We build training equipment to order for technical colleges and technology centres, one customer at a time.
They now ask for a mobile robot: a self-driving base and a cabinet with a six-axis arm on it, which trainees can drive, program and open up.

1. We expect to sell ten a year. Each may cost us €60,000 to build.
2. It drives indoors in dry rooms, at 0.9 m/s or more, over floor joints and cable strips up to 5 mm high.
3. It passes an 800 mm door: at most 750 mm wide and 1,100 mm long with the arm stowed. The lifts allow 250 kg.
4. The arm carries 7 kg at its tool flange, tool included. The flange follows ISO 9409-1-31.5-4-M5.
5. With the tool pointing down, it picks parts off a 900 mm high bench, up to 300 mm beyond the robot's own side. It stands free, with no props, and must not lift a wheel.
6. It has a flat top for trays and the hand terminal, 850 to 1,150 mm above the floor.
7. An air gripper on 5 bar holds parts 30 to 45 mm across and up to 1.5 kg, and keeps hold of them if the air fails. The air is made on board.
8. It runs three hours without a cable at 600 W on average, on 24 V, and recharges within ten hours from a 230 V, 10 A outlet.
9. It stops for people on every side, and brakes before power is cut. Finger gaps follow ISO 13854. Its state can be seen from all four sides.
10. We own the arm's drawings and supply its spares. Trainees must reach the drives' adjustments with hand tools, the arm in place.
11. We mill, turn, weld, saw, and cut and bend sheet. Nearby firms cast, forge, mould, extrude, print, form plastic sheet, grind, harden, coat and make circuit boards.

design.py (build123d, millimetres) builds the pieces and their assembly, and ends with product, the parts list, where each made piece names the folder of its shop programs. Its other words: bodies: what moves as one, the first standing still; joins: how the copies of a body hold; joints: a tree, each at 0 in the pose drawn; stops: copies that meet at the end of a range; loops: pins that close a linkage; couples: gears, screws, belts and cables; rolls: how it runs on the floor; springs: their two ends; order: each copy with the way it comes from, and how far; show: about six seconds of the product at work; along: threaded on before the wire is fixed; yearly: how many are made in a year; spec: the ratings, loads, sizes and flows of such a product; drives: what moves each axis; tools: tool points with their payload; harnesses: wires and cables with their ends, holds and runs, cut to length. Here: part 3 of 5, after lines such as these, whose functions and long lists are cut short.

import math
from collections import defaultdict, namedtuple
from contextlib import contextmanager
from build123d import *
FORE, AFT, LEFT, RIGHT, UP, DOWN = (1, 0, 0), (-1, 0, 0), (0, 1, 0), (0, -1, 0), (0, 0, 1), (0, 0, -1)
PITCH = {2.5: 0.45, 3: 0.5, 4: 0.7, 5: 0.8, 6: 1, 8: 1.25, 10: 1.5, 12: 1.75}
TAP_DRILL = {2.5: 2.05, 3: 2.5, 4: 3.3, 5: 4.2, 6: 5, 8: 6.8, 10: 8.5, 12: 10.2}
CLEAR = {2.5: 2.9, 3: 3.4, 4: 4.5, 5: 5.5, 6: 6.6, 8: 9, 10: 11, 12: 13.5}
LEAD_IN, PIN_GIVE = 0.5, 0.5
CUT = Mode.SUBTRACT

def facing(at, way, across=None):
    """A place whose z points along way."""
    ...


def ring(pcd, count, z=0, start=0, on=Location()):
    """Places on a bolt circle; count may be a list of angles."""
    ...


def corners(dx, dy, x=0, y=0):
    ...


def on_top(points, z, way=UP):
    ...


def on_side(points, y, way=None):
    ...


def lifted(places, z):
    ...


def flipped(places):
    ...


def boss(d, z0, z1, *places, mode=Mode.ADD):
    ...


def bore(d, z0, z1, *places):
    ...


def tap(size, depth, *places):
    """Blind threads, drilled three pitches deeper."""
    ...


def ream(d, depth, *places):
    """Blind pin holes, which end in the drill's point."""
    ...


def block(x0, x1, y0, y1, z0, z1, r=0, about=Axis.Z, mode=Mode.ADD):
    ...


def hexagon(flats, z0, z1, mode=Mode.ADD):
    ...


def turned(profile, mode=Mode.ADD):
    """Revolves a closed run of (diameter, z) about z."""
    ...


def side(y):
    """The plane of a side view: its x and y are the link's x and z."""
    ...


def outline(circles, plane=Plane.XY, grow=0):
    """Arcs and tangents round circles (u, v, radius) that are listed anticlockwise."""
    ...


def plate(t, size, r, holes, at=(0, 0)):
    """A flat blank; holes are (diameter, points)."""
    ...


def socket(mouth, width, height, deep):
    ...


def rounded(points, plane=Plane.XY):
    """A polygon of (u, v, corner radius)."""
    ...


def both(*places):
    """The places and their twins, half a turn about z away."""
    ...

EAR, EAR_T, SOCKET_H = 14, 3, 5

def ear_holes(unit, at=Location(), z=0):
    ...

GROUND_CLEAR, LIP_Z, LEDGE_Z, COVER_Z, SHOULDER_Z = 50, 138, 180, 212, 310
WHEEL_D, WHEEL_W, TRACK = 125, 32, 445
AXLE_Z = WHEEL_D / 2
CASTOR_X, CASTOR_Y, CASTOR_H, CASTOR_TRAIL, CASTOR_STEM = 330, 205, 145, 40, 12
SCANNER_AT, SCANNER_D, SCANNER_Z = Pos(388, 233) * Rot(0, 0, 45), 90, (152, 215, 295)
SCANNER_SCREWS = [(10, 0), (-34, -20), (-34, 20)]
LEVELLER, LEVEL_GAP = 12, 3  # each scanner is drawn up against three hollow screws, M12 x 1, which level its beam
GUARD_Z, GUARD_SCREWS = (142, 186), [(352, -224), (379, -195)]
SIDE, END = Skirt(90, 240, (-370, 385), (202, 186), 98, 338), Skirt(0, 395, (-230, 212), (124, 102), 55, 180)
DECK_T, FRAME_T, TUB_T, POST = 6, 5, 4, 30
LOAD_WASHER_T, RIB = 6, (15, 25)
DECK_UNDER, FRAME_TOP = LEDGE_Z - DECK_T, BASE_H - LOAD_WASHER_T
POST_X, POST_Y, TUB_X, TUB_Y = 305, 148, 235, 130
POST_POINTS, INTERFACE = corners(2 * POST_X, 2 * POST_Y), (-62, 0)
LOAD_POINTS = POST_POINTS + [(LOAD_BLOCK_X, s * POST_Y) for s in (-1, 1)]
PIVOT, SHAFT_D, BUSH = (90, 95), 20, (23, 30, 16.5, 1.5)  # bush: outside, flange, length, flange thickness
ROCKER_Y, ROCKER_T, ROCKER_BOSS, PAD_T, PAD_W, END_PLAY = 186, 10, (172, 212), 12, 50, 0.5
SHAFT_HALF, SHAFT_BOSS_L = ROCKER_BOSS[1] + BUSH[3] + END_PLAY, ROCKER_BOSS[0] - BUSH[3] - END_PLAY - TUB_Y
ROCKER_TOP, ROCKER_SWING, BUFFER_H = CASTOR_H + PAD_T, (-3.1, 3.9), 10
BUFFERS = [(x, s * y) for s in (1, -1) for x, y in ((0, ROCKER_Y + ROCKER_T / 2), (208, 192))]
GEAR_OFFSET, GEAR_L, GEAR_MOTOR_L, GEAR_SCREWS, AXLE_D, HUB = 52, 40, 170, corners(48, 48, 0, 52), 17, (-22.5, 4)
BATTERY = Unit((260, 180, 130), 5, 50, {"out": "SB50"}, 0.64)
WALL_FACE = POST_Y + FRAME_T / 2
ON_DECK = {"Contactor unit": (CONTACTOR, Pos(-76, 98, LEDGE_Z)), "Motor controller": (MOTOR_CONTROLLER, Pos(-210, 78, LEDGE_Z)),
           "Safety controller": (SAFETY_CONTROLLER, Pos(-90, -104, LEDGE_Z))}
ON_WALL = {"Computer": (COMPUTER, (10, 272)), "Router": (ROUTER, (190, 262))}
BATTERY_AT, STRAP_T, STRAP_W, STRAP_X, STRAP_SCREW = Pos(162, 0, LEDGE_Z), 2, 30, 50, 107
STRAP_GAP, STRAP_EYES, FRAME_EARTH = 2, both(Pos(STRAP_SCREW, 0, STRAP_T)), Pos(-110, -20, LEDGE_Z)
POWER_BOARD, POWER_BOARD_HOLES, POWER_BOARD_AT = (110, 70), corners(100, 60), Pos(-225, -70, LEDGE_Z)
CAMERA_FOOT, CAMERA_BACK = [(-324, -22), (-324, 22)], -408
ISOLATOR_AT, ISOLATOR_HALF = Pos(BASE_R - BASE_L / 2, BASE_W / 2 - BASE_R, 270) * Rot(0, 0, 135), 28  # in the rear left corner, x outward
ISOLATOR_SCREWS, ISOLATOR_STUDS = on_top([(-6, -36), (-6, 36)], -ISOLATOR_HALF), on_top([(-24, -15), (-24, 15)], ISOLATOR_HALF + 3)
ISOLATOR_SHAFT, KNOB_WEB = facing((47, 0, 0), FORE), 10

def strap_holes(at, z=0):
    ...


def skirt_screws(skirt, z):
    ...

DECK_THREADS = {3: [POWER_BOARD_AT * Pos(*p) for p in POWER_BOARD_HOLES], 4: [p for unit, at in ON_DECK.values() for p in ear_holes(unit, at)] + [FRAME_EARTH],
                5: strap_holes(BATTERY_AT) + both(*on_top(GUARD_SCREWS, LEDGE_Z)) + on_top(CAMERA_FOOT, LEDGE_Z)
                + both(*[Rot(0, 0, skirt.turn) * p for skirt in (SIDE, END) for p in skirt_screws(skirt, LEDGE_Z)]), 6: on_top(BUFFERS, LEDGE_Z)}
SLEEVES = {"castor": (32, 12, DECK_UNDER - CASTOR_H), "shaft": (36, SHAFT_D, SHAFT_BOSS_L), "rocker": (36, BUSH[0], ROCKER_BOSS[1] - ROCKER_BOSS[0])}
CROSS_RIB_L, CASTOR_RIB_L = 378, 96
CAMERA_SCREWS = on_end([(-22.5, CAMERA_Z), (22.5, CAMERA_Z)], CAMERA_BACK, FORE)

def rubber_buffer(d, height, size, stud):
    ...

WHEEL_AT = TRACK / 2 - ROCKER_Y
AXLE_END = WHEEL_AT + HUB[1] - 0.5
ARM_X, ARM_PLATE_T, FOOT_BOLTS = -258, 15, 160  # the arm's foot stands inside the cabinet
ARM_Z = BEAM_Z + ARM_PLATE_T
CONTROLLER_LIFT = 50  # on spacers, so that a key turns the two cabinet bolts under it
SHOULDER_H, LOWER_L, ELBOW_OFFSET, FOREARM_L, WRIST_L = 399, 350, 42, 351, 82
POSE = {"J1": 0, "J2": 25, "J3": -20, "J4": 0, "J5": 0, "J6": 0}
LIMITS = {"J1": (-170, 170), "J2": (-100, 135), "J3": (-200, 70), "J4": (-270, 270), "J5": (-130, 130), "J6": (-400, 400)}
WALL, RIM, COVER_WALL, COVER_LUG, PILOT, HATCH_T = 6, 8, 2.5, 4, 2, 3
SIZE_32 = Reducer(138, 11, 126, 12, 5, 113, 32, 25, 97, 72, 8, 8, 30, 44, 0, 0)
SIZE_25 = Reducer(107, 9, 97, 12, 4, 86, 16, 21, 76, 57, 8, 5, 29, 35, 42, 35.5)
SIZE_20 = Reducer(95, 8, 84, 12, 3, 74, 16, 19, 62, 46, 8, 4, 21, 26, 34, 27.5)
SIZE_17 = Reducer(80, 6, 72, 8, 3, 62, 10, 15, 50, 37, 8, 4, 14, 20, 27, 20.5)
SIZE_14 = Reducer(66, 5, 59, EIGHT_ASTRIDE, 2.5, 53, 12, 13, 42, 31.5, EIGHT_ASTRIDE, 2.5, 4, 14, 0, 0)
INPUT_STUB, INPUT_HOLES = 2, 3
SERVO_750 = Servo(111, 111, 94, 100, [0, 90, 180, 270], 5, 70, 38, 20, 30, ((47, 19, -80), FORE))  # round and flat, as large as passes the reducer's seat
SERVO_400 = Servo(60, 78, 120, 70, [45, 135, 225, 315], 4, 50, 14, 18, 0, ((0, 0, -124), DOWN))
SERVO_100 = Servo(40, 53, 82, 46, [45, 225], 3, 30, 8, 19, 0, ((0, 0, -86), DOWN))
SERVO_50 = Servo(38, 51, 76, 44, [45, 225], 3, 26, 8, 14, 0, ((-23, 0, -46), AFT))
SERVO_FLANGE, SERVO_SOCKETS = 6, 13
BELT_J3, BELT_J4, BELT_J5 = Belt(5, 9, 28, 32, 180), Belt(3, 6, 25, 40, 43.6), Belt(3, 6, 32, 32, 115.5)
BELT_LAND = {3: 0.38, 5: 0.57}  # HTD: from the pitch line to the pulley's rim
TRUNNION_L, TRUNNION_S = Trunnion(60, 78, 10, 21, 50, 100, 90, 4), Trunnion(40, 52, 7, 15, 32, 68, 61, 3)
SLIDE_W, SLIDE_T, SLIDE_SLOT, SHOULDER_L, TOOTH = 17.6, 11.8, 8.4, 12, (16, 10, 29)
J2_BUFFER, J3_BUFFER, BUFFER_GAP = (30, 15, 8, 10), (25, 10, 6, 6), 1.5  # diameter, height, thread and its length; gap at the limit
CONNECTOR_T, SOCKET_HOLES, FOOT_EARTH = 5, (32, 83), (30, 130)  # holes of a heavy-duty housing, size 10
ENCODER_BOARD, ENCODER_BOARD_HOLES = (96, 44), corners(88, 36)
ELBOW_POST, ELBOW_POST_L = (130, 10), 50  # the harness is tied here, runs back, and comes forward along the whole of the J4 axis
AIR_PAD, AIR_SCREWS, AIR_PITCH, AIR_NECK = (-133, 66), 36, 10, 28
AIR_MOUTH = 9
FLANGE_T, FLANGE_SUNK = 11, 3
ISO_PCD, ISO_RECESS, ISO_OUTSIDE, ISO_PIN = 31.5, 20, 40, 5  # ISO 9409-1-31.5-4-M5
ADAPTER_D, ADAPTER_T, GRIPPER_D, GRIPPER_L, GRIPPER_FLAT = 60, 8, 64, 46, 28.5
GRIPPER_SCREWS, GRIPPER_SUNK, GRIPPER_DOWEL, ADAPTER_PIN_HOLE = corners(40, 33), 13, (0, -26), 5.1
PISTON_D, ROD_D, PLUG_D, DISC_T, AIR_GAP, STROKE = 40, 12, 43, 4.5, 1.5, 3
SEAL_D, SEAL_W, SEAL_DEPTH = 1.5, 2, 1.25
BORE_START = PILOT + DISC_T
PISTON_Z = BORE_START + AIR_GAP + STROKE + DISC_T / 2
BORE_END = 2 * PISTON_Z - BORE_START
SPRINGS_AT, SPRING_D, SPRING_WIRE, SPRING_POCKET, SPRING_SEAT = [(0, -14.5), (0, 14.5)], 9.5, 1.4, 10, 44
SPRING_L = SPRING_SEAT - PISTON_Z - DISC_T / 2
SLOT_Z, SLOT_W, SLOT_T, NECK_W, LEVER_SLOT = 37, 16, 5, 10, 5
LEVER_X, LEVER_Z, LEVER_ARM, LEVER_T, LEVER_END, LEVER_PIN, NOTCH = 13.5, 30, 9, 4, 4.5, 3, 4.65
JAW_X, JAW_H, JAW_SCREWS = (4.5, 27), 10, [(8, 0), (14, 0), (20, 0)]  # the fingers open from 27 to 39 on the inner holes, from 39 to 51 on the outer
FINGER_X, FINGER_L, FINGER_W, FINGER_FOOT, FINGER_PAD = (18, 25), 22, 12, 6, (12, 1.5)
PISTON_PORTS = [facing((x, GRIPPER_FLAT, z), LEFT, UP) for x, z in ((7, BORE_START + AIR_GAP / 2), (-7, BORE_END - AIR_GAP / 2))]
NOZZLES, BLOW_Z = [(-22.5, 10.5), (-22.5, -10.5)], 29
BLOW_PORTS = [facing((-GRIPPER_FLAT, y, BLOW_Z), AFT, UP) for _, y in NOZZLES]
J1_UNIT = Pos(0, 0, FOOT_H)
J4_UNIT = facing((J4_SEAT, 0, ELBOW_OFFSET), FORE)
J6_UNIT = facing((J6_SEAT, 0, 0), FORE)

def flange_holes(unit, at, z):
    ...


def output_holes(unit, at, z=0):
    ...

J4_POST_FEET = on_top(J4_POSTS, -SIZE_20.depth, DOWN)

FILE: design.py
def iso_holes(z):
    return ring(ISO_PCD, 4, z, 45)


FLANGE_PROFILE = [(ISO_RECESS + 1, 0), (ISO_OUTSIDE - 1, 0), (ISO_OUTSIDE, -LEAD_IN), (ISO_OUTSIDE, -6), (47, -6), (47, -FLANGE_T - PILOT),
                  (SIZE_14.out_d + 1, -FLANGE_T - PILOT), (SIZE_14.out_d, -FLANGE_T - PILOT + LEAD_IN), (SIZE_14.out_d, -FLANGE_T),
                  (ISO_RECESS, -FLANGE_T), (ISO_RECESS, -LEAD_IN)]


def make_tool_flange():
    with BuildPart() as flange:
        turned(FLANGE_PROFILE)
        bore(5, -FLANGE_T, 0, *iso_holes(0))
        bore(ISO_PIN, -FLANGE_T, 0, Pos(0, ISO_PCD / 2))
        bore(CLEAR[SIZE_14.out_screw], -FLANGE_T, 0, *output_holes(SIZE_14, Location()))
        bore(5, -FLANGE_SUNK, 0, *output_holes(SIZE_14, Location()))
    return flange.part


# ---------------------------------------------------------------- gripper
ADAPTER_TOP, FLANGE_SCREW_Z = ADAPTER_T + PILOT, 2.5
ADAPTER_PROFILE = [(0, -4), (ISO_RECESS - 1, -4), (ISO_RECESS - 0.03, -3.5), (ISO_RECESS - 0.03, 0), (ADAPTER_D - 2, 0), (ADAPTER_D, 1),
                   (ADAPTER_D, ADAPTER_T), (PLUG_D - 0.05, ADAPTER_T), (PLUG_D - 0.05, ADAPTER_TOP - LEAD_IN), (PLUG_D - 1, ADAPTER_TOP), (0, ADAPTER_TOP)]


def make_tool_adapter():
    with BuildPart() as adapter:
        turned(ADAPTER_PROFILE)
        bore(CLEAR[5], 0, ADAPTER_TOP, *iso_holes(0))
        bore(9.5, FLANGE_SCREW_Z, ADAPTER_TOP, *iso_holes(0))
        bore(ADAPTER_PIN_HOLE, 0, ADAPTER_TOP, Pos(0, ISO_PCD / 2))
        bore(4, 0, ADAPTER_T, *on_top(GRIPPER_SCREWS, 0))
        bore(3, -4, 0, Pos(*GRIPPER_DOWEL, ADAPTER_T))
    return adapter.part


GRIPPER_PROFILE = [(ROD_D, GRIPPER_L), (GRIPPER_D - 6, GRIPPER_L), (GRIPPER_D, GRIPPER_L - 3), (GRIPPER_D, 0), (PLUG_D + 1, 0), (PLUG_D, 1), (PLUG_D, BORE_START),
                   (PISTON_D + 1, BORE_START), (PISTON_D, BORE_START + AIR_GAP), (PISTON_D, BORE_END), (ROD_D + 1, BORE_END), (ROD_D, BORE_END + LEAD_IN)]
LEVER_PIN_L, PIN_SCREW_L, PIN_SCREW_SUNK, PIN_PLAY, PISTON_PLAY = 30, 8, 0.5, 0.03, 0.1
PIN_FLOOR, PIN_THREAD = PIN_SCREW_SUNK + PIN_SCREW_L + LEVER_PIN_L, 10
# Each lever pin slides in behind a set screw, and is pushed out from the far side when the seals or springs are changed
LEVER_PIVOTS, PUSH_OUTS = (on_side([(LEVER_X, LEVER_Z), (-LEVER_X, LEVER_Z)], y) for y in (GRIPPER_FLAT, -18))


def seal_groove(d0, d1, z):
    turned([(d0, z - SEAL_W / 2), (d1, z - SEAL_W / 2), (d1, z + SEAL_W / 2), (d0, z + SEAL_W / 2)], CUT)

def make_gripper_body():
    with BuildPart() as body:
        turned(GRIPPER_PROFILE)
        seal_groove(ROD_D, ROD_D + 2 * SEAL_DEPTH, BORE_END + DISC_T / 2)
        block(-GRIPPER_FLAT, GRIPPER_FLAT, -40, GRIPPER_FLAT, 0, GRIPPER_L, mode=Mode.INTERSECT)
        for width, low, high in ((SLOT_W, SLOT_Z, SLOT_Z + SLOT_T), (NECK_W, SLOT_Z, GRIPPER_L), (LEVER_SLOT, BORE_END + DISC_T, SLOT_Z)):
            block(-40, 40, -width / 2, width / 2, low, high, mode=CUT)
        ream(LEVER_PIN + PIN_PLAY, PIN_FLOOR + 0.5, *LEVER_PIVOTS)
        tap(4, PIN_THREAD, *LEVER_PIVOTS)
        bore(4, 0, 14, *PUSH_OUTS)
        bore(2, -8, 0, *PUSH_OUTS)
        bore(SPRING_POCKET, BORE_END, SPRING_SEAT, *on_top(SPRINGS_AT, 0))
        bore(3, 0, 4.5, Pos(*GRIPPER_DOWEL))
        bore(CLEAR[4], 0, GRIPPER_L, *on_top(GRIPPER_SCREWS, 0))
        bore(8, -GRIPPER_SUNK, 0, *on_top(GRIPPER_SCREWS, GRIPPER_L))
        bore(5, -4.5, 0, *PISTON_PORTS, *BLOW_PORTS)
        bore(TAP_DRILL[5], -6, 0, *PISTON_PORTS)
        bore(1.4, -11, 0, *PISTON_PORTS)
        bore(TAP_DRILL[5], -7, 0, *BLOW_PORTS)
        bore(1.5, BLOW_Z, GRIPPER_L, *on_top(NOZZLES, 0))
    return body.part


ROD_END, ROD_NECK = LEVER_Z + NOTCH / 2 + 3, 4
PISTON_PROFILE = [(0, ROD_END), (ROD_D - 1, ROD_END), (ROD_D - PISTON_PLAY, ROD_END - 1), (ROD_D - PISTON_PLAY, BORE_END - STROKE), (17, BORE_END - STROKE),
                  (17, PISTON_Z + DISC_T / 2), (PISTON_D - PISTON_PLAY, PISTON_Z + DISC_T / 2), (PISTON_D - PISTON_PLAY, PISTON_Z - DISC_T / 2),
                  (17, PISTON_Z - DISC_T / 2), (17, BORE_START + STROKE), (0, BORE_START + STROKE)]


def make_gripper_piston():
    with BuildPart() as piston:
        turned(PISTON_PROFILE)
        seal_groove(PISTON_D - 2 * SEAL_DEPTH, PISTON_D, PISTON_Z)
        low, high = LEVER_Z - NOTCH / 2, LEVER_Z + NOTCH / 2
        turned([(ROD_NECK, low), (ROD_D, low), (ROD_D, high), (ROD_NECK, high)], CUT)
    return piston.part


def make_cylinder_plug():
    """Shut in between the body's shoulder and the adapter's pilot."""
    with BuildPart() as plug:
        boss(PLUG_D - PISTON_PLAY, PILOT + PISTON_PLAY, BORE_START)
        seal_groove(PLUG_D - 2 * SEAL_DEPTH, PLUG_D, PILOT + DISC_T / 2)
    return plug.part


def make_gripper_spring():
    return washer(SPRING_D - 2 * SPRING_WIRE, SPRING_D, SPRING_L)


LEVER_EYE = LEVER_PIN + 0.1


def make_gripper_lever():
    with BuildPart() as lever:
        with BuildSketch():
            Circle(3.6)
            with Locations(Rot(0, 0, 90), Rot(0, 0, 180)):
                Polygon((0, -2.6), (LEVER_ARM, -1.2), (LEVER_ARM, 1.2), (0, 2.6), align=None)
                with Locations((LEVER_ARM, 0)):
                    Circle(LEVER_END / 2)
            Circle(LEVER_EYE / 2, mode=CUT)
        extrude(amount=LEVER_T)
    return lever.part


JAW_PLAY, JAW_POCKET = 0.04, (9, 4.7)


def make_gripper_jaw():
    with BuildPart() as jaw:
        block(*JAW_X, JAW_PLAY - SLOT_W / 2, SLOT_W / 2 - JAW_PLAY, JAW_PLAY, SLOT_T - JAW_PLAY)
        block(*JAW_X, 0.2 - NECK_W / 2, NECK_W / 2 - 0.2, JAW_PLAY, JAW_H)
        block(LEVER_X - NOTCH / 2, LEVER_X + NOTCH / 2, -JAW_POCKET[0] / 2, JAW_POCKET[0] / 2, 0, JAW_POCKET[1], 1.5, mode=CUT)
        bore(3, 0, JAW_H, *on_top(JAW_SCREWS, 0))
    return jaw.part


def make_gripper_finger():
    """Cut from plate along its side outline."""
    inner, outer = FINGER_X
    with BuildPart() as finger:
        extrude(rounded([(JAW_X[0], 0, 0), (outer, 0, 0), (outer, FINGER_L, 3), (inner, FINGER_L, 0), (inner, FINGER_FOOT, 1), (JAW_X[0], FINGER_FOOT, 0)]), FINGER_W)
        bore(CLEAR[3], -FINGER_FOOT, 0, *on_side([(x, FINGER_W / 2) for x, _ in JAW_SCREWS[:2]], FINGER_FOOT))
    return finger.part


def make_finger_pad():
    with BuildPart() as pad:
        plate(FINGER_PAD[1], (FINGER_W, FINGER_PAD[0]), 1, [])
    return pad.part


# ---------------------------------------------------------------- arm: bought drive parts
def key_width(motor):
    return 8 if motor.bore else 3


def reducer_housing(unit, motor=None):
    with BuildPart() as case:
        boss(unit.body, -unit.depth, unit.out_z - 3)
        chamfer(case.edges().filter_by(GeomType.CIRCLE), LEAD_IN)
        boss(unit.od, 0, unit.flange)
        bore(CLEAR[unit.screw], 0, unit.flange, *flange_holes(unit, Location(), 0))
        bore(unit.out_d + 0.9, 2, unit.out_z)
        bore(unit.shaft + 0.9, -unit.depth, 2)
        if motor:
            bore(motor.pilot, -unit.depth, 3 - unit.depth)
            bore(motor.screw, 0, 2.2 * motor.screw, *ring(motor.pcd, motor.holes, -unit.depth))
    return case.part


def reducer_output(unit):
    with BuildPart() as disc:
        boss(unit.out_d, 2.3, unit.out_z)
        chamfer(disc.edges().filter_by(GeomType.CIRCLE), LEAD_IN)
        bore(unit.out_screw, -2 * unit.out_screw, 0, *output_holes(unit, Location(), unit.out_z))
        bore(unit.shaft + 11, unit.out_z - 2, unit.out_z)
        bore(unit.shaft + 0.9, 0, unit.out_z)
    return disc.part


def wave_generator(unit, motor=None):
    with BuildPart() as shaft:
        if motor:  # keyed bore for the motor's shaft
            end = motor.reach + 1 - unit.depth
            boss(unit.shaft, 4 - unit.depth, unit.out_z - 3)
            bore(motor.shaft, -unit.depth, end)
            block(0, motor.shaft / 2 + 1.6, -key_width(motor) / 2, key_width(motor) / 2, -unit.depth, end, mode=CUT)
        else:  # flange for a pulley
            low = -unit.depth - INPUT_STUB
            boss(unit.shaft, low, unit.out_z - 8)
            boss(unit.in_d, low, low + 7)
            bore(3, 0, 6, *ring(unit.in_pcd, INPUT_HOLES, low))
        bore(unit.bore, -unit.depth - INPUT_STUB, unit.out_z)
    return shaft.part


def belted_reducer_housing(unit):
    with BuildPart() as case:
        add(reducer_housing(unit))
        bore(unit.in_d + 0.9, -unit.depth, 5.4 - unit.depth)
    return case.part


def servo_sockets(motor):
    return [facing(*motor.socket) * Pos(s * SERVO_SOCKETS / 2, 0) for s in (-1, 1)]


def servo_case(motor, tapped=True):
    half = motor.frame / 2
    with BuildPart() as case:
        boss(motor.corner, -motor.length, 0)
        if motor.bore:  # a flat for the sockets
            block(motor.socket[0][0] - SOCKET_H, half, -half, half, -motor.length, -0.75 * motor.length, mode=CUT)
        else:
            block(-half, half, -half, half, -motor.length, 0, mode=Mode.INTERSECT)
        seam = min(motor.frame + 4, motor.corner - 2)
        for z in (-0.55 * motor.length, -0.75 * motor.length):  # seams between stator, brake and encoder
            turned([(seam, z), (2 * motor.frame, z), (2 * motor.frame, z + 1), (seam, z + 1)], CUT)
        boss(motor.pilot, 0, 2.5)
        holes = ring(motor.pcd, motor.holes)
        bore(motor.screw if tapped else CLEAR[motor.screw], -8, 0, *holes)
        if not tapped:
            bore(2.7 * motor.screw, -motor.length, -SERVO_FLANGE, *holes)
        for mouth, size in zip(servo_sockets(motor), ((11, 8), (9, 6))):
            socket(mouth, *size, 5)
        bore(motor.shaft + 0.6, -motor.length if motor.bore else -0.85 * motor.length, 3)
        bore(0.62 * motor.frame + 1, -0.5 * motor.length - 0.5, -9.5)
    return case.part


def servo_rotor(motor):
    with BuildPart() as rotor:
        boss(motor.shaft, 0.5 - motor.length if motor.bore else 0.5 - 0.85 * motor.length, motor.reach)
        boss(0.62 * motor.frame, -0.5 * motor.length, -10)  # magnets
        block(0, motor.shaft / 2 + 1.4, -key_width(motor) / 2, key_width(motor) / 2, 5, motor.reach - 1)
        if motor.bore:
            bore(motor.bore, -motor.length, motor.reach)
    return rotor.part


def rim_d(belt, teeth):
    return teeth * belt.pitch / math.pi - 2 * BELT_LAND[belt.pitch]


def pulley(belt, teeth):
    d = rim_d(belt, teeth)
    boss(d, 0, belt.width + 3)
    bore(0.62 * belt.pitch, 0, belt.width + 3, *ring(d - 0.2 * belt.pitch, teeth))


def motor_pulley(belt, motor):
    """Without flanges: the belt slides on from the side, and the other pulley guides it."""
    with BuildPart() as part:
        pulley(belt, belt.small)
        bore(motor.shaft + 0.04, 0, belt.width + 3)
        block(0, motor.shaft / 2 + 1.6, -key_width(motor) / 2, key_width(motor) / 2, 0, belt.width + 3, mode=CUT)
    return part.part


def reducer_pulley(belt, unit):
    with BuildPart() as part:
        pulley(belt, belt.large)
        for z0, z1 in ((0.5 - INPUT_STUB, 1), (belt.width + 2, belt.width + 3)):
            boss(rim_d(belt, belt.large) + 4, z0, z1)
        bore(unit.in_d + 0.02, -INPUT_STUB, 0)  # pilot on the wave generator
        bore(unit.bore, 0, belt.width + 3)
        bore(CLEAR[3], 0, belt.width + 3, *ring(unit.in_pcd, INPUT_HOLES))
    return part.part


def timing_belt(belt):
    """The reducer's pulley is at the origin, the motor's along x."""
    wheels = [(0, 0, rim_d(belt, belt.large) / 2), (belt.centres, 0, rim_d(belt, belt.small) / 2)]
    with BuildPart() as band:
        extrude(outline(wheels, Plane.XY.offset(1.5), 0.36 * belt.pitch), belt.width)
        extrude(outline(wheels, Plane.XY.offset(1.5)), belt.width, mode=CUT)
    return band.part


def bearing_ring(size, outer):
    middle = (size.d + size.outer) / 2
    with BuildPart() as part:
        boss(size.outer if outer else middle - 0.1, 0, size.width)
        bore(middle + 0.1 if outer else size.d, 0, size.width)
    return part.part


def v_ring(unit, section, base, fitted):
    """From the face that it runs on: it is stretched on the housing, and its lip is bent back by the link."""
    d, outer, heel = round(0.979 * unit.body, 1), unit.body + 2 * section, 0.6 * base - fitted
    with BuildPart() as seal:
        turned([(d, -fitted), (outer, -fitted), (outer, heel), (outer - section, heel + 0.5), (outer + 2, 0.2), (outer + 2, 0.8), (outer - 1, 0.8), (d, base - fitted)])
    return seal.part


def make_j2_stop_buffer():
    return rubber_buffer(*J2_BUFFER)


def make_j3_stop_buffer():
    return rubber_buffer(*J3_BUFFER)


def make_shoulder_screw():
    with BuildPart() as screw:
        boss(6, -11, 0)
        boss(8, 0, SHOULDER_L)
        boss(13, SHOULDER_L, SHOULDER_L + 5.5)
        hexagon(4, SHOULDER_L + 2, SHOULDER_L + 5.5, CUT)
    return screw.part


AIR_PORTS = corners(AIR_PITCH, AIR_PITCH)


def make_air_bulkhead():
    with BuildPart() as part:
        block(-16, 16, -23, 23, 0, 4, 8)
        boss(AIR_NECK - 0.4, -14, 0)
        boss(9, 4, AIR_MOUTH, *on_top(AIR_PORTS, 0))
        bore(4, -14, AIR_MOUTH, *on_top(AIR_PORTS, 0))
        bore(CLEAR[3], 0, 4, *ring(AIR_SCREWS, 2, 0, 90))
    return part.part


HOSE_MOUTH = Pos(0, 0, 5) * Rot(0, 90, 0) * Pos(0, 0, 16)


def make_push_in_fitting():
    with BuildPart() as fitting:
        boss(9, 0, 10)
        hexagon(3, 8, 10, CUT)
        boss(7.6, -16, 0, HOSE_MOUTH)
        boss(5, -3.5, 0)
        bore(4, -16, 0, HOSE_MOUTH)
        bore(2.4, -3.5, 6)
    return fitting.part


def make_lever_pin():
    return make_dowel_pin(LEVER_PIN, LEVER_PIN_L)


SEALS = {"Piston seal": PISTON_D - 2 * SEAL_D, "Plug seal": PLUG_D - 2 * SEAL_D, "Rod seal": ROD_D - 0.5}


def o_ring(name):
    with BuildPart() as seal:
        Torus((SEALS[name] + SEAL_D) / 2, SEAL_D / 2)
    return seal.part


def make_piston_seal():
    return o_ring("Piston seal")


def make_plug_seal():
    return o_ring("Plug seal")


def make_rod_seal():
    return o_ring("Rod seal")


def make_power_socket():
    with BuildPart() as part:
        block(-21.5, 21.5, -46.5, 46.5, 0, 4, 4)
        block(-20, 20, -36.5, 36.5, 4, 8, 4)
        block(-17, 17, -32, 32, -14, 0, 2)
        bore(CLEAR[3], 0, 4, *on_top(corners(*SOCKET_HOLES), 0))
    return part.part


def make_signal_socket():
    with BuildPart() as part:
        hexagon(19, 0, 4)
        boss(12, 4, 13)
        boss(16, -9, 0)
    return part.part


def make_encoder_board():
    with BuildPart() as board:
        plate(1.6, ENCODER_BOARD, 2, [(3.2, ENCODER_BOARD_HOLES)])
    return board.part


def make_main_reducer_housing():
    return reducer_housing(SIZE_32, SERVO_750)


def make_main_reducer_output():
    return reducer_output(SIZE_32)


def make_main_wave_generator():
    return wave_generator(SIZE_32, SERVO_750)


def make_j3_reducer_housing():
    return belted_reducer_housing(SIZE_25)


def make_j3_reducer_output():
    return reducer_output(SIZE_25)


def make_j3_wave_generator():
    return wave_generator(SIZE_25)


def make_j3_motor_pulley():
    return motor_pulley(BELT_J3, SERVO_400)


def make_j3_reducer_pulley():
    return reducer_pulley(BELT_J3, SIZE_25)


def make_j3_belt():
    return timing_belt(BELT_J3)


def make_j4_reducer_housing():
    with BuildPart() as case:
        add(belted_reducer_housing(SIZE_20))
        bore(5, -7, 0, *J4_POST_FEET)
    return case.part


def make_j4_reducer_output():
    return reducer_output(SIZE_20)


def make_j4_wave_generator():
    return wave_generator(SIZE_20)


def make_j4_motor_pulley():
    return motor_pulley(BELT_J4, SERVO_100)


def make_j4_reducer_pulley():
    return reducer_pulley(BELT_J4, SIZE_20)


def make_j4_belt():
    return timing_belt(BELT_J4)


def make_j5_reducer_housing():
    return belted_reducer_housing(SIZE_17)


def make_j5_reducer_output():
    return reducer_output(SIZE_17)


def make_j5_wave_generator():
    return wave_generator(SIZE_17)


def make_j5_motor_pulley():
    return motor_pulley(BELT_J5, SERVO_100)


def make_j5_reducer_pulley():
    return reducer_pulley(BELT_J5, SIZE_17)


def make_j5_belt():
    return timing_belt(BELT_J5)


def make_j6_reducer_housing():
    return reducer_housing(SIZE_14, SERVO_50)


def make_j6_reducer_output():
    return reducer_output(SIZE_14)


def make_j6_wave_generator():
    return wave_generator(SIZE_14, SERVO_50)


def make_main_motor():
    return servo_case(SERVO_750, tapped=False)


def make_main_motor_rotor():
    return servo_rotor(SERVO_750)


def make_j3_motor():
    return servo_case(SERVO_400)


def make_j3_motor_rotor():
    return servo_rotor(SERVO_400)


def make_wrist_motor():
    return servo_case(SERVO_100)


def make_wrist_motor_rotor():
    return servo_rotor(SERVO_100)


def make_j6_motor():
    return servo_case(SERVO_50, tapped=False)


def make_j6_motor_rotor():
    return servo_rotor(SERVO_50)


def make_arm_bearing_inner_ring():
    return bearing_ring(TRUNNION_L, False)


def make_arm_bearing_outer_ring():
    return bearing_ring(TRUNNION_L, True)


def make_wrist_bearing_inner_ring():
    return bearing_ring(TRUNNION_S, False)


def make_wrist_bearing_outer_ring():
    return bearing_ring(TRUNNION_S, True)


def make_main_seal():
    return v_ring(SIZE_32, 6.5, 6, 6.8)  # section L: fitted width 8, plus or minus 1.5


def make_j4_seal():
    return v_ring(SIZE_20, 6, 6.8, 9)  # section A: fitted width 9, plus or minus 1.2


# ---------------------------------------------------------------- standard parts
CAP_HEAD = {2.5: (4.5, 2), 3: (5.5, 2.5), 4: (7, 3), 5: (8.5, 4), 6: (10, 5), 8: (13, 6), 10: (16, 8), 12: (18, 10)}  # ISO 4762: head, key
BUTTON_HEAD = {3: (5.7, 2), 4: (7.6, 2.5), 5: (9.5, 3), 6: (10.5, 4), 8: (14, 5)}  # ISO 7380
STANDOFF_STUD, STANDOFF_THREAD = 5, {3: 6, 4: 10, 5: 10}


def make_cap_screw(size, length):
    head, key = CAP_HEAD[size]
    with BuildPart() as screw:
        boss(head, 0, size)
        boss(size, -length, 0)
        hexagon(key, 0.45 * size, size, CUT)
    return screw.part


def make_button_screw(size, length):
    head, key = BUTTON_HEAD[size]
    with BuildPart() as screw:
        turned([(0, -length), (size, -length), (size, 0), (head, 0), (0.92 * head, 0.22 * size), (0.45 * head, 0.55 * size), (0, 0.55 * size)])
        hexagon(key, 0.22 * size, size, CUT)
    return screw.part


def make_countersunk_screw(size, length):
    with BuildPart() as screw:
        turned([(0, -length), (size, -length), (size, -0.62 * size), (2.24 * size, 0), (0, 0)])
        hexagon(BUTTON_HEAD[size][1], -0.44 * size, 0, CUT)
    return screw.part


def make_set_screw(size, length):
    with BuildPart() as screw:
        boss(size, -length, 0)
        chamfer(screw.edges().sort_by(Axis.Z)[0], 0.12 * size)
        hexagon(size / 2, -0.6 * size, 0, CUT)
    return screw.part


def make_dowel_pin(d, length):
    with BuildPart() as pin:
        boss(d, 0, length)
        chamfer(pin.edges().filter_by(GeomType.CIRCLE), 0.08 * d)
    return pin.part


def make_standoff(size, length):
    with BuildPart() as post:
        hexagon(CAP_HEAD[size][0], 0, length)
        boss(size, -STANDOFF_STUD, 0)
        bore(size, length - STANDOFF_THREAD[size], length)
    return post.part


CABLE_POST_ENDS = [facing((0, 0, 0), DOWN), Pos(0, 0, ELBOW_POST_L)]


def make_cable_post():
    with BuildPart() as post:
        hexagon(7, 0, ELBOW_POST_L)
        bore(4, -STANDOFF_THREAD[4], 0, *CABLE_POST_ENDS)
    return post.part


def washer(inner, outer, t):
    with BuildPart() as part:
        boss(outer, 0, t)
        bore(inner, 0, t)
    return part.part


def make_end_washer():
    return washer(9, 28, 3)


def make_load_washer():
    return washer(13, 30, LOAD_WASHER_T)


def make_controller_spacer():
    return washer(CLEAR[6], 20, CONTROLLER_LIFT)


def make_threaded_insert():
    return washer(5, 6, -7)


def make_tie_mount():
    """The bundle lies along x."""
    with BuildPart() as mount:
        block(-9.5, 9.5, -9.5, 9.5, 0, 1.5, 2)
        block(-6, 6, -3, 3, 0, 5.5)
        block(-3, 3, -3, 3, 1.5, 4, mode=CUT)
    return mount.part


def clip_eye(d):
    """From a clip's screw; the bundle lies along y."""
    return d / 2 + 7, 0, d / 2 + 1.5


def make_cable_clip(d):
    eye = facing(clip_eye(d), LEFT)
    with BuildPart() as clip:
        block(-4.5, clip_eye(d)[0], -5, 5, 0, 2)
        boss(d + 2.8, -5, 5, eye)
        bore(d, -5, 5, eye)
        bore(4.3, 0, 2)
    return clip.part


# ---------------------------------------------------------------- the parts list, places and order of assembly
PIECES, PLACES, FRAMES, BODIES, HOLDS = {}, defaultdict(list), {}, {}, {}
JOINTS, JOINS, COUPLES, DRIVES, ORDER = [], [], [], [], []
open_steps = [ORDER]
WHITE, GREY, BLACK, ALU, STEEL = "#ececea paint", "#a6a9ad paint", "#1b1c1e plastic", "aluminium", "bright steel"
SHEET_ALU, BAR_ALU, MILD = "aluminium 5052-H32", "aluminium 6061-T6", "mild steel S235"


def xyz(v):
    return [round(c, 4) + 0.0 for c in v]


def point(frame, *p):
    return xyz(((FRAMES[frame] if isinstance(frame, str) else frame) * Pos(*p)).position)


def heading(frame, way):
    return xyz(Vector(point(frame, *(1000 * c for c in way))) / 1000 - Vector(point(frame, 0, 0, 0)) / 1000)


def made(material, finish, *names, **more):
    for name in names:
        PIECES[name] = {"folder": name.lower().replace(" ", "_"), "material": material, "finish": finish, **more}


def bought(name, what, finish, grams, material=None, **more):
    PIECES[name] = {"bought": what, "finish": finish, "grams": grams, **({"material": material} if material else {}), **more}


def threads(size, depth, places, male=False, pitch=None):
    return [{"male": male, "d": size, "pitch": pitch or PITCH[size], "from": point(p, 0, 0, 0), "to": point(p, 0, 0, -depth)} for p in places]


def body(name, frame):
    FRAMES[name], BODIES[name] = frame, []


def hinge(name, on, moves, at, **more):
    """A hinge about the z of the place at; the new body is drawn in the frame of the one that carries it unless it has its own."""
    if moves not in BODIES:
        body(moves, FRAMES[on])
    JOINTS.append({"name": name, "type": "hinge", "on": on, "moves": moves, "at": point(FRAMES[on] * at, 0, 0, 0), "axis": heading(FRAMES[on] * at, UP), **more})


def put(piece, on, *places):
    names = []
    for place in places or [Location()]:
        PLACES[piece].append(FRAMES[on] * place)
        names.append(f"{piece}-{len(PLACES[piece])}")
    BODIES[on] += names
    return names


def step(names, frame=None, way=UP, travel=60, **more):
    first = not open_steps[-1]
    open_steps[-1].append({"put": names, **({} if first or more else {"from": heading(frame, way), "travel": travel}), **more})
    return names


def path(frame, *moves):
    return {"path": [heading(frame, move) for move in moves]}


def fit(piece, on, *places, way=UP, travel=60, **more):
    return step(put(piece, on, *places), on, way, travel, **more)


def drive_in(piece, on, places, travel, then=None):
    """Each copy comes in along its own z; then is the rest of its way out."""
    by_way = defaultdict(list)
    names = put(piece, on, *places)
    for name, place in zip(names, places):
        by_way[tuple(heading(place, UP))].append(name)
    for way, some in by_way.items():
        step(some, on, way, travel, **(path(on, Vector(way) * travel, then) if then else {}))
    return names


def screws(size, length, on, places, kind="Cap", then=None, travel=None):
    """Screws into metal go in with medium thread lock, except where they touch ABS or acrylic."""
    name = f"{kind} screw M{size}x{length}"
    norm = {"Cap": "ISO4762", "Button": "ISO7380", "Countersunk": "ISO10642", "Set": "ISO4026"}[kind]
    PIECES[name] = {"bought": f"{norm} M{size}x{length}"}
    return drive_in(name, on, places, travel or length + (28 if then else 1), then)


def dowels(d, length, on, places):
    PIECES[f"Dowel pin {d}x{length}"] = {"bought": f"ISO2338 {d}x{length}"}
    return drive_in(f"Dowel pin {d}x{length}", on, places, length)


def standoffs(size, length, on, places):
    name = f"Standoff M{size}x{length}"
    bought(name, f"hexagon standoff M{size} x {length}, male and female", "zinc steel", round(0.02 * size * size * length, 1), "steel",
           threads=threads(size, STANDOFF_STUD, [Location()], True) + threads(size, STANDOFF_THREAD[size], [Pos(0, 0, length)]))
    return drive_in(name, on, places, STANDOFF_STUD + 1)


def join(how, names, to):
    JOINS.extend([name, to, how] for name in names)
    return names


def fit_clip(name, d, on, place, way=UP):
    bought(f"Cable clip {d}", f"nylon P-clip for a {d} mm bundle, M4", "white plastic", round(0.08 * d, 1), "PA6")
    clip, = step(put(f"Cable clip {d}", on, place), FRAMES[on] * place, way, 30)
    HOLDS[name] = {"by": clip, "at": point(FRAMES[on] * place, *clip_eye(d)), "along": heading(FRAMES[on] * place, LEFT)}


def fit_tie_mounts(mounts):
    bought("Tie mount", "self-adhesive cable tie mount 19 x 19", "white plastic", 0.7, "PA6")
    for name, (on, place) in mounts.items():
        mount, = join("glue", drive_in("Tie mount", "base", [place], 10), on)
        HOLDS[name] = {"tie": mount, "at": point(FRAMES["base"] * place, 0, 0, 10), "along": heading(FRAMES["base"] * place, FORE)}


@contextmanager
def group(name, frame=None, way=UP, travel=60, **more):
    open_steps.append([])
    yield
    steps = open_steps.pop()
    open_steps[-1].append({"group": name, "steps": steps})
    step(["@" + name], frame, way, travel, **more)


def copies(piece, shape):
    return [place * shape for place in PLACES[piece]]


body("base", Rot(0, 0, -90))


# ---------------------------------------------------------------- base assembly
FRAME_BLACK, SHELL_WHITE = "#1d1e20 paint", "#efeeea plastic"
made("ABS", SHELL_WHITE, "Top cover", "Side skirt", "End skirt")
made("acrylic", "#3cf59a plastic", "Side diffuser", "End diffuser")
made("PA12", BLACK, "Corner guard")
made(SHEET_ALU, FRAME_BLACK, "Frame deck", "Frame tub", "Tub end", "Frame side", "Frame end", "Scanner arm", "Isolator arm")
made(BAR_ALU, FRAME_BLACK, "Load post", "Load block", "Castor boss", "Cross rib", "Castor rib", "Shaft boss")
made(SHEET_ALU, ALU, "Skirt bracket", "Battery strap", "Camera bracket")
made(MILD, FRAME_BLACK, "Rocker arm", "Rocker boss", "Castor pad")
made("steel C45", STEEL, "Rocker shaft")
made("FR4", "green plastic", "Power board")
GEAR_MOTOR = "brushless gear motor 24 V 250 W, 20 to 1, with encoder and 2 N m brake"
CASTOR = "swivel castor 125 x 32, stem M12 x 12, 120 kg"
SCANNER = "safety laser scanner 24 V 6 W, 270 degrees, with Ethernet for its scans"
bought("Gear motor", GEAR_MOTOR, "#26282b paint", 3700, "steel", threads=threads(6, 12, on_top(GEAR_SCREWS, 0)))
bought("Gear motor shaft", GEAR_MOTOR, STEEL, 170, "steel", threads=threads(8, 16, [Pos(0, 0, AXLE_END)]))
bought("Drive wheel", "drive wheel 125 x 32, polyurethane on cast iron, keyed bore 17, 250 kg", "#16355e plastic", 950, "polyurethane")
bought("Castor head", CASTOR, "zinc steel", 78, "steel", threads=threads(12, CASTOR_STEM, [Pos(0, 0, CASTOR_STEM)], True))
bought("Castor fork", CASTOR, "#6f7479 paint", 300, "steel")
bought("Castor wheel", CASTOR, "#6f7479 plastic", 420, "polyurethane")
bought("Safety scanner", SCANNER, FRAME_BLACK, 950, ALU, threads=threads(5, 9, on_top(SCANNER_SCREWS, SCANNER_Z[2])))
bought("Scanner window", SCANNER, "#0c0d0e plastic", 250, "PC")
bought("Levelling screw", "hollow adjusting screw M12 x 1 x 8, hexagon socket 6 right through", STEEL, 4, "stainless steel",
       threads=threads(LEVELLER, LEVEL_GAP + FRAME_T, [Pos(0, 0, LEVEL_GAP + FRAME_T)], True, 1))
bought("Depth camera", "depth camera, USB 5 V 2 W", ALU, 72, ALU, threads=threads(3, 5, CAMERA_SCREWS))
bought("Flanged bush", "flanged plain bush 20 x 23 x 16.5, flange 30, plastic", "dark grey plastic", 3, "filled pa6 with solid lubricant")
bought("Rocker buffer", "rubber buffer 20 x 10, stud M6", "black rubber", 8, "rubber", threads=threads(6, DECK_T, [Location()], True))
bought("End washer", "washer DIN 440, 9 x 28 x 3", "zinc steel", 13, "steel")
bought("Battery", "lithium battery 24 V 40 Ah with protection board and thermistor", "#2b3340 plastic", 9500, "ABS")
bought("Battery isolator", "battery isolating switch 48 V 100 A, studs M6, square shaft 8", BLACK, 210, "PBT", threads=threads(4, 12, [ISOLATOR_SHAFT]))
bought("Isolator knob", "padlockable rotary handle 70 for a square shaft 8", BLACK, 45, "PA6-GF30")
bought("Battery pad", "self-adhesive EPDM foam tape 25 x 3, 160 long", "black rubber", 2, "foam")
bought("Earth stud", "earth stud M4 with toothed collar and lock nut", STEEL, 5, "stainless steel", threads=threads(4, 5, [Location()], True))
bought("Weld stud", "aluminium weld stud M4 x 14 for earthing, with two lock nuts", ALU, 2, "aluminium 5052")
bought("Contactor unit", "two safety contactors 24 V 80 A in series, each with a mirror contact, with key-switched main relay and a self-resetting breaker for each branch: "
       "40 A slow (traction), 7.5 A (auxiliary), 15 A (charging), 2 A (drive logic) and 2 A (key and brake release)", "#55595f plastic", 650, "PBT")
bought("Motor controller", "two-channel brushless motor controller 24 V, 2 x 30 A, with separate supply for logic and encoders, brake outputs fed by the power stage, "
       "brake release input and encoder loop-through", FRAME_BLACK, 520, ALU)
bought("Safety controller", "safety controller 24 V 4 W, with speed monitoring of two encoders, contactor monitoring and Ethernet", "#e3c318 plastic", 300, "PC")
bought("Computer", "fanless computer 24 V 35 W with inertial sensor and four digital outputs", ALU, 1100, ALU)
bought("Router", "wireless router 24 V 5 W, five ports", "white plastic", 150, "ABS")
bought("Side light strip", "LED bar 24 V 6 W, RGB, 616 long, on elastic foam tape", "white plastic", 80, "PC")
bought("End light strip", "LED bar 24 V 3 W, RGB, 300 long, on elastic foam tape", "white plastic", 40, "PC")
bought("Load washer", "heavy washer DIN 7349, 13 x 30 x 6", "zinc steel", 26, "steel")
bought("Cover pad", "self-adhesive EPDM foam tape 5 x 5, 430 long", "black rubber", 2, "foam")
HANDS = {"left": 1, "right": -1}
WHEELS, STOPS, STUDS = [], [], {}
BASE_TIES = {"scanner 1": ("Frame side-2", facing((180, WALL_FACE, 250), LEFT)), "scanner 2": ("Frame side-2", facing((-30, WALL_FACE, 250), LEFT)),
             "router 1": ("Frame side-1", facing((-60, -WALL_FACE, 202), RIGHT)), "router 2": ("Frame side-1", facing((100, -WALL_FACE, 202), RIGHT)),
             "camera": ("Frame side-1", facing((-250, -WALL_FACE, 312), RIGHT)), "front scans 3": ("Frame side-1", facing((145, -WALL_FACE, 315), RIGHT)),
             "front scans 1": ("Frame side-2", facing((180, WALL_FACE, 225), LEFT)), "front scans 2": ("Frame side-2", facing((-30, WALL_FACE, 225), LEFT)),
             "rear scans 1": ("Frame side-1", facing((-115, -WALL_FACE, 336), RIGHT)), "rear scans 2": ("Frame side-1", facing((118, -WALL_FACE, 336), RIGHT)),
             "isolator": ("Frame side-2", facing((-250, WALL_FACE, 270), LEFT))}


def fit_unit(piece, unit, at, length, travel=60):
    drive_in(piece, "base", [at], travel)
    screws(unit.screw, length, "base", ear_holes(unit, at, EAR_T))


def fit_studs(places):
    STUDS.update(zip(places, drive_in("Earth stud", "base", list(places.values()), 20)))


def fit_pads(unit, at, battery):
    join("glue", drive_in("Battery pad", "base", [at * Pos(x, 0, unit.size[2]) for x in (-STRAP_X, STRAP_X)], 10), battery)


def fit_battery(at):
    fit_pads(BATTERY, at, *fit("Battery", "base", at, travel=180))
    fit("Battery strap", "base", *[at * Pos(x, 0) * Rot(0, 0, 90) for x in (-STRAP_X, STRAP_X)], travel=180)
    screws(5, 8, "base", strap_holes(at, STRAP_T))


def fit_castor(name, on, x, y):
    top = Pos(x, y, CASTOR_H)
    axle = facing((x + CASTOR_TRAIL, y, AXLE_Z), LEFT)
    hinge(f"{name} swivel", on, f"{name} fork", top)
    hinge(f"{name} castor", f"{name} fork", f"{name} castor", axle)
    names = step(put("Castor head", on, top) + put("Castor fork", f"{name} fork", top) + put("Castor wheel", f"{name} castor", axle), on, DOWN, 20)
    WHEELS.append([f"{name} castor", names[2]])


def weld_frame():
    """TIG fillet welds, in a jig."""
    deck, = fit("Frame deck", "base")
    tub, = join("weld", fit("Frame tub", "base", Rot(0, 0, 90), way=DOWN), deck)
    for place in both(facing((TUB_X - 12, 0, 0), FORE)):
        join("weld", join("weld", drive_in("Tub end", "base", [place], 20), tub), deck)
    join("weld", drive_in("Shaft boss", "base", on_side([PIVOT], TUB_Y) + on_side([PIVOT], -TUB_Y), 20), tub)
    bosses = join("weld", drive_in("Castor boss", "base", on_top([(-CASTOR_X, s * CASTOR_Y) for s in (1, -1)], DECK_UNDER, DOWN), 20), deck)
    z = DECK_UNDER - RIB[1] / 2
    join("weld", [deck, *bosses], *fit("Cross rib", "base", facing((-CASTOR_X - 6, -CROSS_RIB_L / 2, z), LEFT), way=DOWN))
    for s, castor_boss in zip((1, -1), bosses):
        toward_tub = Pos(-CASTOR_X, s * CASTOR_Y, z) * Rot(0, 0, -40 * s) * facing((SLEEVES["castor"][0] / 2, 0, 0), FORE)
        join("weld", [deck, castor_boss], *fit("Castor rib", "base", toward_tub, way=DOWN))
    posts = join("weld", fit("Load post", "base", *on_top(POST_POINTS, 0)), deck)
    sides = join("weld", fit("Frame side", "base", *[Location(side(s * POST_Y + FRAME_T / 2)) for s in (-1, 1)], travel=180), deck)
    ends = join("weld", fit("Frame end", "base", *[facing((s * POST_X - FRAME_T / 2, 0, 0), FORE) for s in (-1, 1)], travel=180), deck)
    for k, post in enumerate(posts):
        join("weld", [sides[k % 2], ends[k // 2]], post)
    for load_block, wall in zip(fit("Load block", "base", *on_top(LOAD_POINTS[4:], 0)), sides):
        join("weld", [load_block], wall)
    for arm, post in zip(fit("Scanner arm", "base", *both(SCANNER_AT * Pos(0, 0, SCANNER_Z[2] + LEVEL_GAP))), (posts[3], posts[0])):
        join("weld", [arm], post)
    join("weld", fit("Isolator arm", "base", ISOLATOR_AT * Pos(0, 0, -ISOLATOR_HALF - FRAME_T), travel=120), posts[1])


def fit_rocker(hand, s):
    rocker, wheel, out = f"{hand} rocker", f"{hand} wheel", (0, s, 0)
    hinge(rocker, "base", rocker, *on_side([PIVOT], s * ROCKER_Y, LEFT), range=list(ROCKER_SWING), holds_by="load")
    hinge(wheel, rocker, wheel, facing((0, s * TRACK / 2, AXLE_Z), LEFT))
    face = facing((0, s * ROCKER_Y, AXLE_Z), out, (-s, 0, 0))
    with group(rocker, "base", out, 230):
        arm, = fit("Rocker arm", rocker, Location(side(s * (ROCKER_Y + ROCKER_T / 2) + ROCKER_T / 2)))
        hub, = join("weld", drive_in("Rocker boss", rocker, on_side([PIVOT], s * ROCKER_BOSS[0]), 40), arm)  # MAG fillet welds
        pad, = join("weld", fit("Castor pad", rocker, Pos(CASTOR_X, s * CASTOR_Y, CASTOR_H) * Rot(0, 0, 180)), arm)
        join("press", drive_in("Flanged bush", rocker, on_side([PIVOT], s * ROCKER_BOSS[1]) + flipped(on_side([PIVOT], s * ROCKER_BOSS[0])), 20), hub)
        by = step(put("Gear motor", rocker, face) + put("Gear motor shaft", wheel, face), rocker, (0, -s, 0), 50)
        screws(6, 20, rocker, [face * p for p in on_top(GEAR_SCREWS, ROCKER_T)])
        WHEELS.append([wheel, *drive_in("Drive wheel", wheel, [face * Pos(0, 0, WHEEL_AT)], 40)])
        drive_in("End washer", wheel, [face * Pos(0, 0, WHEEL_AT + HUB[1])], 20)
        screws(8, 16, wheel, [face * Pos(0, 0, WHEEL_AT + HUB[1] + 3)])
    drive_in("End washer", "base", on_side([PIVOT], s * SHAFT_HALF), 10)
    screws(8, 16, "base", on_side([PIVOT], s * (SHAFT_HALF + 3)))
    DRIVES.append({"joint": wheel, "by": by, "rated": 13, "peak": 35, "speed": 1010, "brake": True})  # 1.1 m/s
    STOPS.extend([{"joint": rocker, "at": ROCKER_SWING[1], "between": [arm, f"Rocker buffer-{2 - s}"]}, {"joint": rocker, "at": ROCKER_SWING[0], "between": [pad, f"Rocker buffer-{3 - s}"]}])
    fit_castor(f"front {hand}", rocker, CASTOR_X, s * CASTOR_Y)
    fit_castor(f"rear {hand}", "base", -CASTOR_X, s * CASTOR_Y)

def fit_skirt(kind, skirt, at):
    brackets = [at * Pos(skirt.rim, s * skirt.brackets) for s in (-1, 1)]
    frame = FRAMES["base"] * at
    with group(f"{kind.lower()} skirt {len(PLACES[f'{kind} skirt']) + 1}", frame, FORE, 70):
        shell, = fit(f"{kind} skirt", "base", at)
        join("glue", step(put("Skirt bracket", "base", *brackets), frame, AFT, 80), shell)
    screws(5, 10, "base", flipped([at * p for p in skirt_screws(skirt, DECK_UNDER - FRAME_T)]), "Button")
    # Light and diffuser are stuck on with elastic tape, whose thickness is left out
    join("glue", fit(f"{kind} light strip", "base", at, **path(frame, (0, 0, 10), (120, 0, 0))), "Frame deck-1")
    join("glue", step(put(f"{kind} diffuser", "base", at), frame, FORE, 100), "Frame deck-1")


def assemble_base():
    weld_frame()
    drive_in("Rocker buffer", "base", on_top(BUFFERS, DECK_UNDER, DOWN), 10)
    drive_in("Rocker shaft", "base", on_side([PIVOT], 0), 400)
    for hand, s in HANDS.items():
        fit_rocker(hand, s)
    fit_tie_mounts(BASE_TIES)
    fit_studs({"frame": FRAME_EARTH})
    for piece, (unit, at) in ON_DECK.items():
        fit_unit(piece, unit, at, 8, 180)
    for piece, (unit, at) in ON_WALL.items():
        fit_unit(piece, unit, *on_side([at], -WALL_FACE), 8)
    standoffs(3, 8, "base", DECK_THREADS[3])
    fit("Power board", "base", POWER_BOARD_AT * Pos(0, 0, 8), travel=180)
    screws(3, 6, "base", lifted(DECK_THREADS[3], 9.6), "Button")
    fit_battery(BATTERY_AT)
    for at in both(SCANNER_AT):
        step(put("Safety scanner", "base", at) + put("Scanner window", "base", at), FRAMES["base"] * at, FORE, 100)
        tops = [at * p for p in on_top(SCANNER_SCREWS, SCANNER_Z[2])]
        drive_in("Levelling screw", "base", tops, 10)
        screws(5, 16, "base", lifted(tops, LEVEL_GAP + FRAME_T), "Button")
    for kind, skirt in (("Side", SIDE), ("End", END)):
        for at in both(Rot(0, 0, skirt.turn)):
            fit_skirt(kind, skirt, at)
    for at in both(Location()):
        fit("Corner guard", "base", at, **path(FRAMES["base"] * at, (0, 0, 10), (90, -90, 0)))
    screws(5, 12, "base", both(*on_top(GUARD_SCREWS, GUARD_Z[1])), "Countersunk")
    fit("Battery isolator", "base", ISOLATOR_AT)
    screws(4, 8, "base", [ISOLATOR_AT * p for p in lifted(ISOLATOR_SCREWS, EAR_T)])
    with group("camera", "base"):
        fit("Camera bracket", "base")
        fit("Depth camera", "base", way=AFT)
        screws(3, 6, "base", lifted(CAMERA_SCREWS, 2), "Button")
    screws(5, 8, "base", on_top(CAMERA_FOOT, LEDGE_Z + 2))
    for k, s in enumerate((-1, 1), 1):  # they press the top cover up against the cabinet's floor
        join("glue", fit("Cover pad", "base", Pos(0, s * POST_Y, FRAME_TOP)), f"Frame side-{k}")
    fit("Top cover", "base", travel=150)
    drive_in("Isolator knob", "base", [ISOLATOR_AT * ISOLATOR_SHAFT], 30)
    screws(4, 20, "base", lifted([ISOLATOR_AT * ISOLATOR_SHAFT], KNOB_WEB))
    fit("Load washer", "base", *on_top(LOAD_POINTS, FRAME_TOP))


# ---------------------------------------------------------------- arm assembly
FOOT = FRAMES["base"] * Pos(ARM_X, 0, ARM_Z)
IN_FOOT = Pos(ARM_X, 0, ARM_Z)
body("swing", FOOT * Rot(0, 0, POSE["J1"]) * Pos(0, 0, SHOULDER_H))
body("lower arm", FRAMES["swing"] * Rot(0, POSE["J2"], 0))
body("elbow", FRAMES["lower arm"] * Pos(0, 0, LOWER_L) * Rot(0, POSE["J3"], 0))
body("forearm", FRAMES["elbow"] * Pos(FOREARM_L, 0, ELBOW_OFFSET) * Rot(POSE["J4"], 0, 0))
body("wrist", FRAMES["forearm"] * Rot(0, POSE["J5"], 0))
body("tool", FRAMES["wrist"] * facing((WRIST_L, 0, 0), FORE) * Rot(0, 0, POSE["J6"]))
AXES = {"J1": ("base", "swing", IN_FOOT * J1_UNIT), "J2": ("swing", "lower arm", facing((0, 0, 0), LEFT)),
        "J3": ("lower arm", "elbow", facing((0, 0, LOWER_L), LEFT)), "J4": ("elbow", "forearm", J4_UNIT),
        "J5": ("forearm", "wrist", facing((0, 0, 0), LEFT)), "J6": ("wrist", "tool", J6_UNIT)}
for axis, (carrier, link, where) in AXES.items():
    hinge(axis, carrier, link, where, range=[limit - POSE[axis] for limit in LIMITS[axis]])

made("aluminium A356", WHITE, "Foot", "Swing", "Swing cable housing", "Lower arm", "Elbow housing", "Forearm", "Wrist")
made("PA12", WHITE, "Swing cover", "Belt cover", "Cable cover", "Elbow cover", "Forearm cover", "Forearm cap")
made(SHEET_ALU, WHITE, "Waist hatch", "J4 belt hatch")
made(BAR_ALU, ALU, "Arm trunnion", "Wrist trunnion", "J1 guard tube", "J4 guard tube", "Tool adapter", "Cylinder plug", "Gripper finger")
made(BAR_ALU, "black anodised aluminium", "Gripper body")
made(MILD, "zinc steel", "J3 motor plate", "J4 motor bracket", "J5 motor plate", "Connector plate", "Swing lid")
made("steel C45", STEEL, "Tool flange")
made("steel C45", "blackened steel", "Gripper jaw", "Gripper lever", "J1 stop slide")
made("stainless steel 420", STEEL, "Gripper piston")
made("spring steel", STEEL, "Gripper spring")
made("rubber NBR", "black rubber", "J1 stop buffer", "Finger pad")
made("FR4", "green plastic", "Encoder board")
for kind, unit, servo, text, grams in (
        ("Main", SIZE_32, SERVO_750, "hollow unit 32, 100 to 1, 137 N m, bore 30", (3060, 900, 260)),
        ("J3", SIZE_25, None, "hollow unit 25 of standard length, 100 to 1, 67 N m, bore 29", (1110, 420, 90)),
        ("J4", SIZE_20, None, "hollow unit 20 of standard length, 50 to 1, 25 N m, bore 21", (748, 276, 62)),
        ("J5", SIZE_17, None, "hollow unit 17 of standard length, 80 to 1, 22 N m, bore 14", (390, 160, 40)),
        ("J6", SIZE_14, SERVO_50, "flat unit 14, 50 to 1, 5.4 N m", (250, 90, 20))):
    text = "strain wave reducer with crossed roller bearing, " + text
    backs = threads(servo.screw, 2.2 * servo.screw, flipped(ring(servo.pcd, servo.holes, -unit.depth))) if servo else threads(5, 7, J4_POST_FEET * (kind == "J4"))
    bought(f"{kind} reducer housing", text, "blackened steel", grams[0], "alloy steel", threads=backs)
    bought(f"{kind} reducer output", text, STEEL, grams[1], "bearing steel", threads=threads(unit.out_screw, 2 * unit.out_screw, output_holes(unit, Location(), unit.out_z)))
    bought(f"{kind} wave generator", text, STEEL, grams[2], "alloy steel",
           threads=[] if servo else threads(3, 6, flipped(ring(unit.in_pcd, INPUT_HOLES, -unit.depth - INPUT_STUB))))
for kind, servo, text, grams in (
        ("Main", SERVO_750, "750 W, 2.4 N m, flat type 111 x 94 with hollow shaft, with 2.4 N m brake", (2700, 900)), ("J3", SERVO_400, "400 W, 1.27 N m, with 1.3 N m brake", (1400, 300)),
        ("Wrist", SERVO_100, "100 W, 0.32 N m, with 0.32 N m brake", (560, 110)), ("J6", SERVO_50, "50 W, 0.16 N m, with 0.2 N m brake", (430, 70))):
    text = f"AC servo motor 230 V {text} and batteryless multi-turn absolute encoder"
    bought(f"{kind} motor", text, "#26282b paint", grams[0], ALU, threads=threads(servo.screw, 8, ring(servo.pcd, servo.holes)) if kind in ("J3", "Wrist") else [])
    bought(f"{kind} motor rotor", text, STEEL, grams[1], "steel")
for axis, belt, length in (("J3", BELT_J3, 510), ("J4", BELT_J4, 186), ("J5", BELT_J5, 327)):
    bought(f"{axis} motor pulley", f"timing pulley HTD {belt.pitch}M, {belt.small} teeth, {belt.width} mm belt, no flanges, keyed bore", ALU, 3 * belt.width, ALU)
    bought(f"{axis} reducer pulley", f"timing pulley HTD {belt.pitch}M, {belt.large} teeth, {belt.width} mm belt, flanged, bolt-on with pilot", ALU, 3 * belt.width, ALU)
    bought(f"{axis} belt", f"timing belt HTD {belt.pitch}M, {belt.width} wide, endless, {length} long", "black rubber", length // 40, "rubber", flexible=True)
for kind, text, grams in (("Arm", "6812-2RS, 60 x 78 x 10", 52), ("Wrist", "6808-2RS, 40 x 52 x 7", 17)):
    for which in ("inner", "outer"):
        bought(f"{kind} bearing {which} ring", "thin section ball bearing " + text, STEEL, grams, "bearing steel")
bought("Main seal", "V-ring seal VL-110", "black rubber", 9, "rubber NBR")
bought("J4 seal", "V-ring seal VA-75", "black rubber", 6, "rubber NBR")
for axis, (across, height, thread, stud_length), grams in (("J2", J2_BUFFER, 26), ("J3", J3_BUFFER, 13)):
    bought(f"{axis} stop buffer", f"rubber buffer {across} x {height}, 70 Shore A, stud M{thread} x {stud_length}", "black rubber", grams, "rubber",
           threads=threads(thread, stud_length, [Location()], True))
bought("Shoulder screw", "shoulder screw ISO 7379, 8 x 12, M6", "blackened steel", 12, "steel", threads=threads(6, 11, [Location()], True))
bought("Cable post", f"hexagon standoff M4 x {ELBOW_POST_L}, female at both ends", "zinc steel", 14, "steel", threads=threads(4, STANDOFF_THREAD[4], CABLE_POST_ENDS))
bought("Lever pin", "hardened dowel pin ISO 8734, 3 x 30", STEEL, 1.7, "bearing steel")
bought("Air bulkhead", "four-way push-in bulkhead for 4 mm tube", "#4a4e55 plastic", 28, "PBT")
bought("Push in fitting", "push-in banjo elbow M5 for 4 mm tube", BLACK, 3, "brass", threads=threads(5, 3.5, [Location()], True))
bought("Power socket", "heavy-duty bulkhead socket, 42 crimp contacts, 250 V AC 10 A, size 10", "#7c8187 paint", 140, ALU)
bought("Signal socket", "M12 panel socket, 17 pins, M16 thread", STEEL, 18, "brass", threads=threads(16, 9, [Location()], True, 1))
PIECES.update({name: {"bought": f"ORING {d:g}x{SEAL_D}", "material": "rubber NBR"} for name, d in SEALS.items()})


def reducer(axis, kind, on, driven, at, ratio):
    """Puts the three parts of a reducer, whose wave generator follows the axis."""
    hinge(f"{axis} input", on, f"{axis} input", at)
    output = FRAMES[driven].inverse() * FRAMES[on] * at * Rot(0, 0, -POSE[axis] * math.copysign(1, ratio))
    names = put(f"{kind} reducer housing", on, at) + put(f"{kind} reducer output", driven, output) + put(f"{kind} wave generator", f"{axis} input", at)
    COUPLES.append({"follows": f"{axis} input", "drive": axis, "ratio": ratio, "between": [names[2], names[1]], "unit": True})
    step(names)


def direct_drive(axis, kind, unit, servo, on, driven, at, ratio, lengths, rating):
    with group(f"{axis} drive", FRAMES[on] * at, UP, unit.depth + servo.length + 5):
        reducer(axis, kind, on, driven, at, ratio)
        face = at * Pos(0, 0, -unit.depth)
        by = step(put(f"{kind} motor", on, face) + put(f"{kind} motor rotor", f"{axis} input", face), FRAMES[on] * at, DOWN, servo.reach + 2)
        screws(servo.screw, lengths[0], on, flipped(ring(servo.pcd, servo.holes, -SERVO_FLANGE, on=face)), travel=servo.length + 15)
    screws(unit.screw, lengths[1], on, flange_holes(unit, at, unit.flange))
    DRIVES.append({"joint": axis, "by": by, "brake": True, **rating})
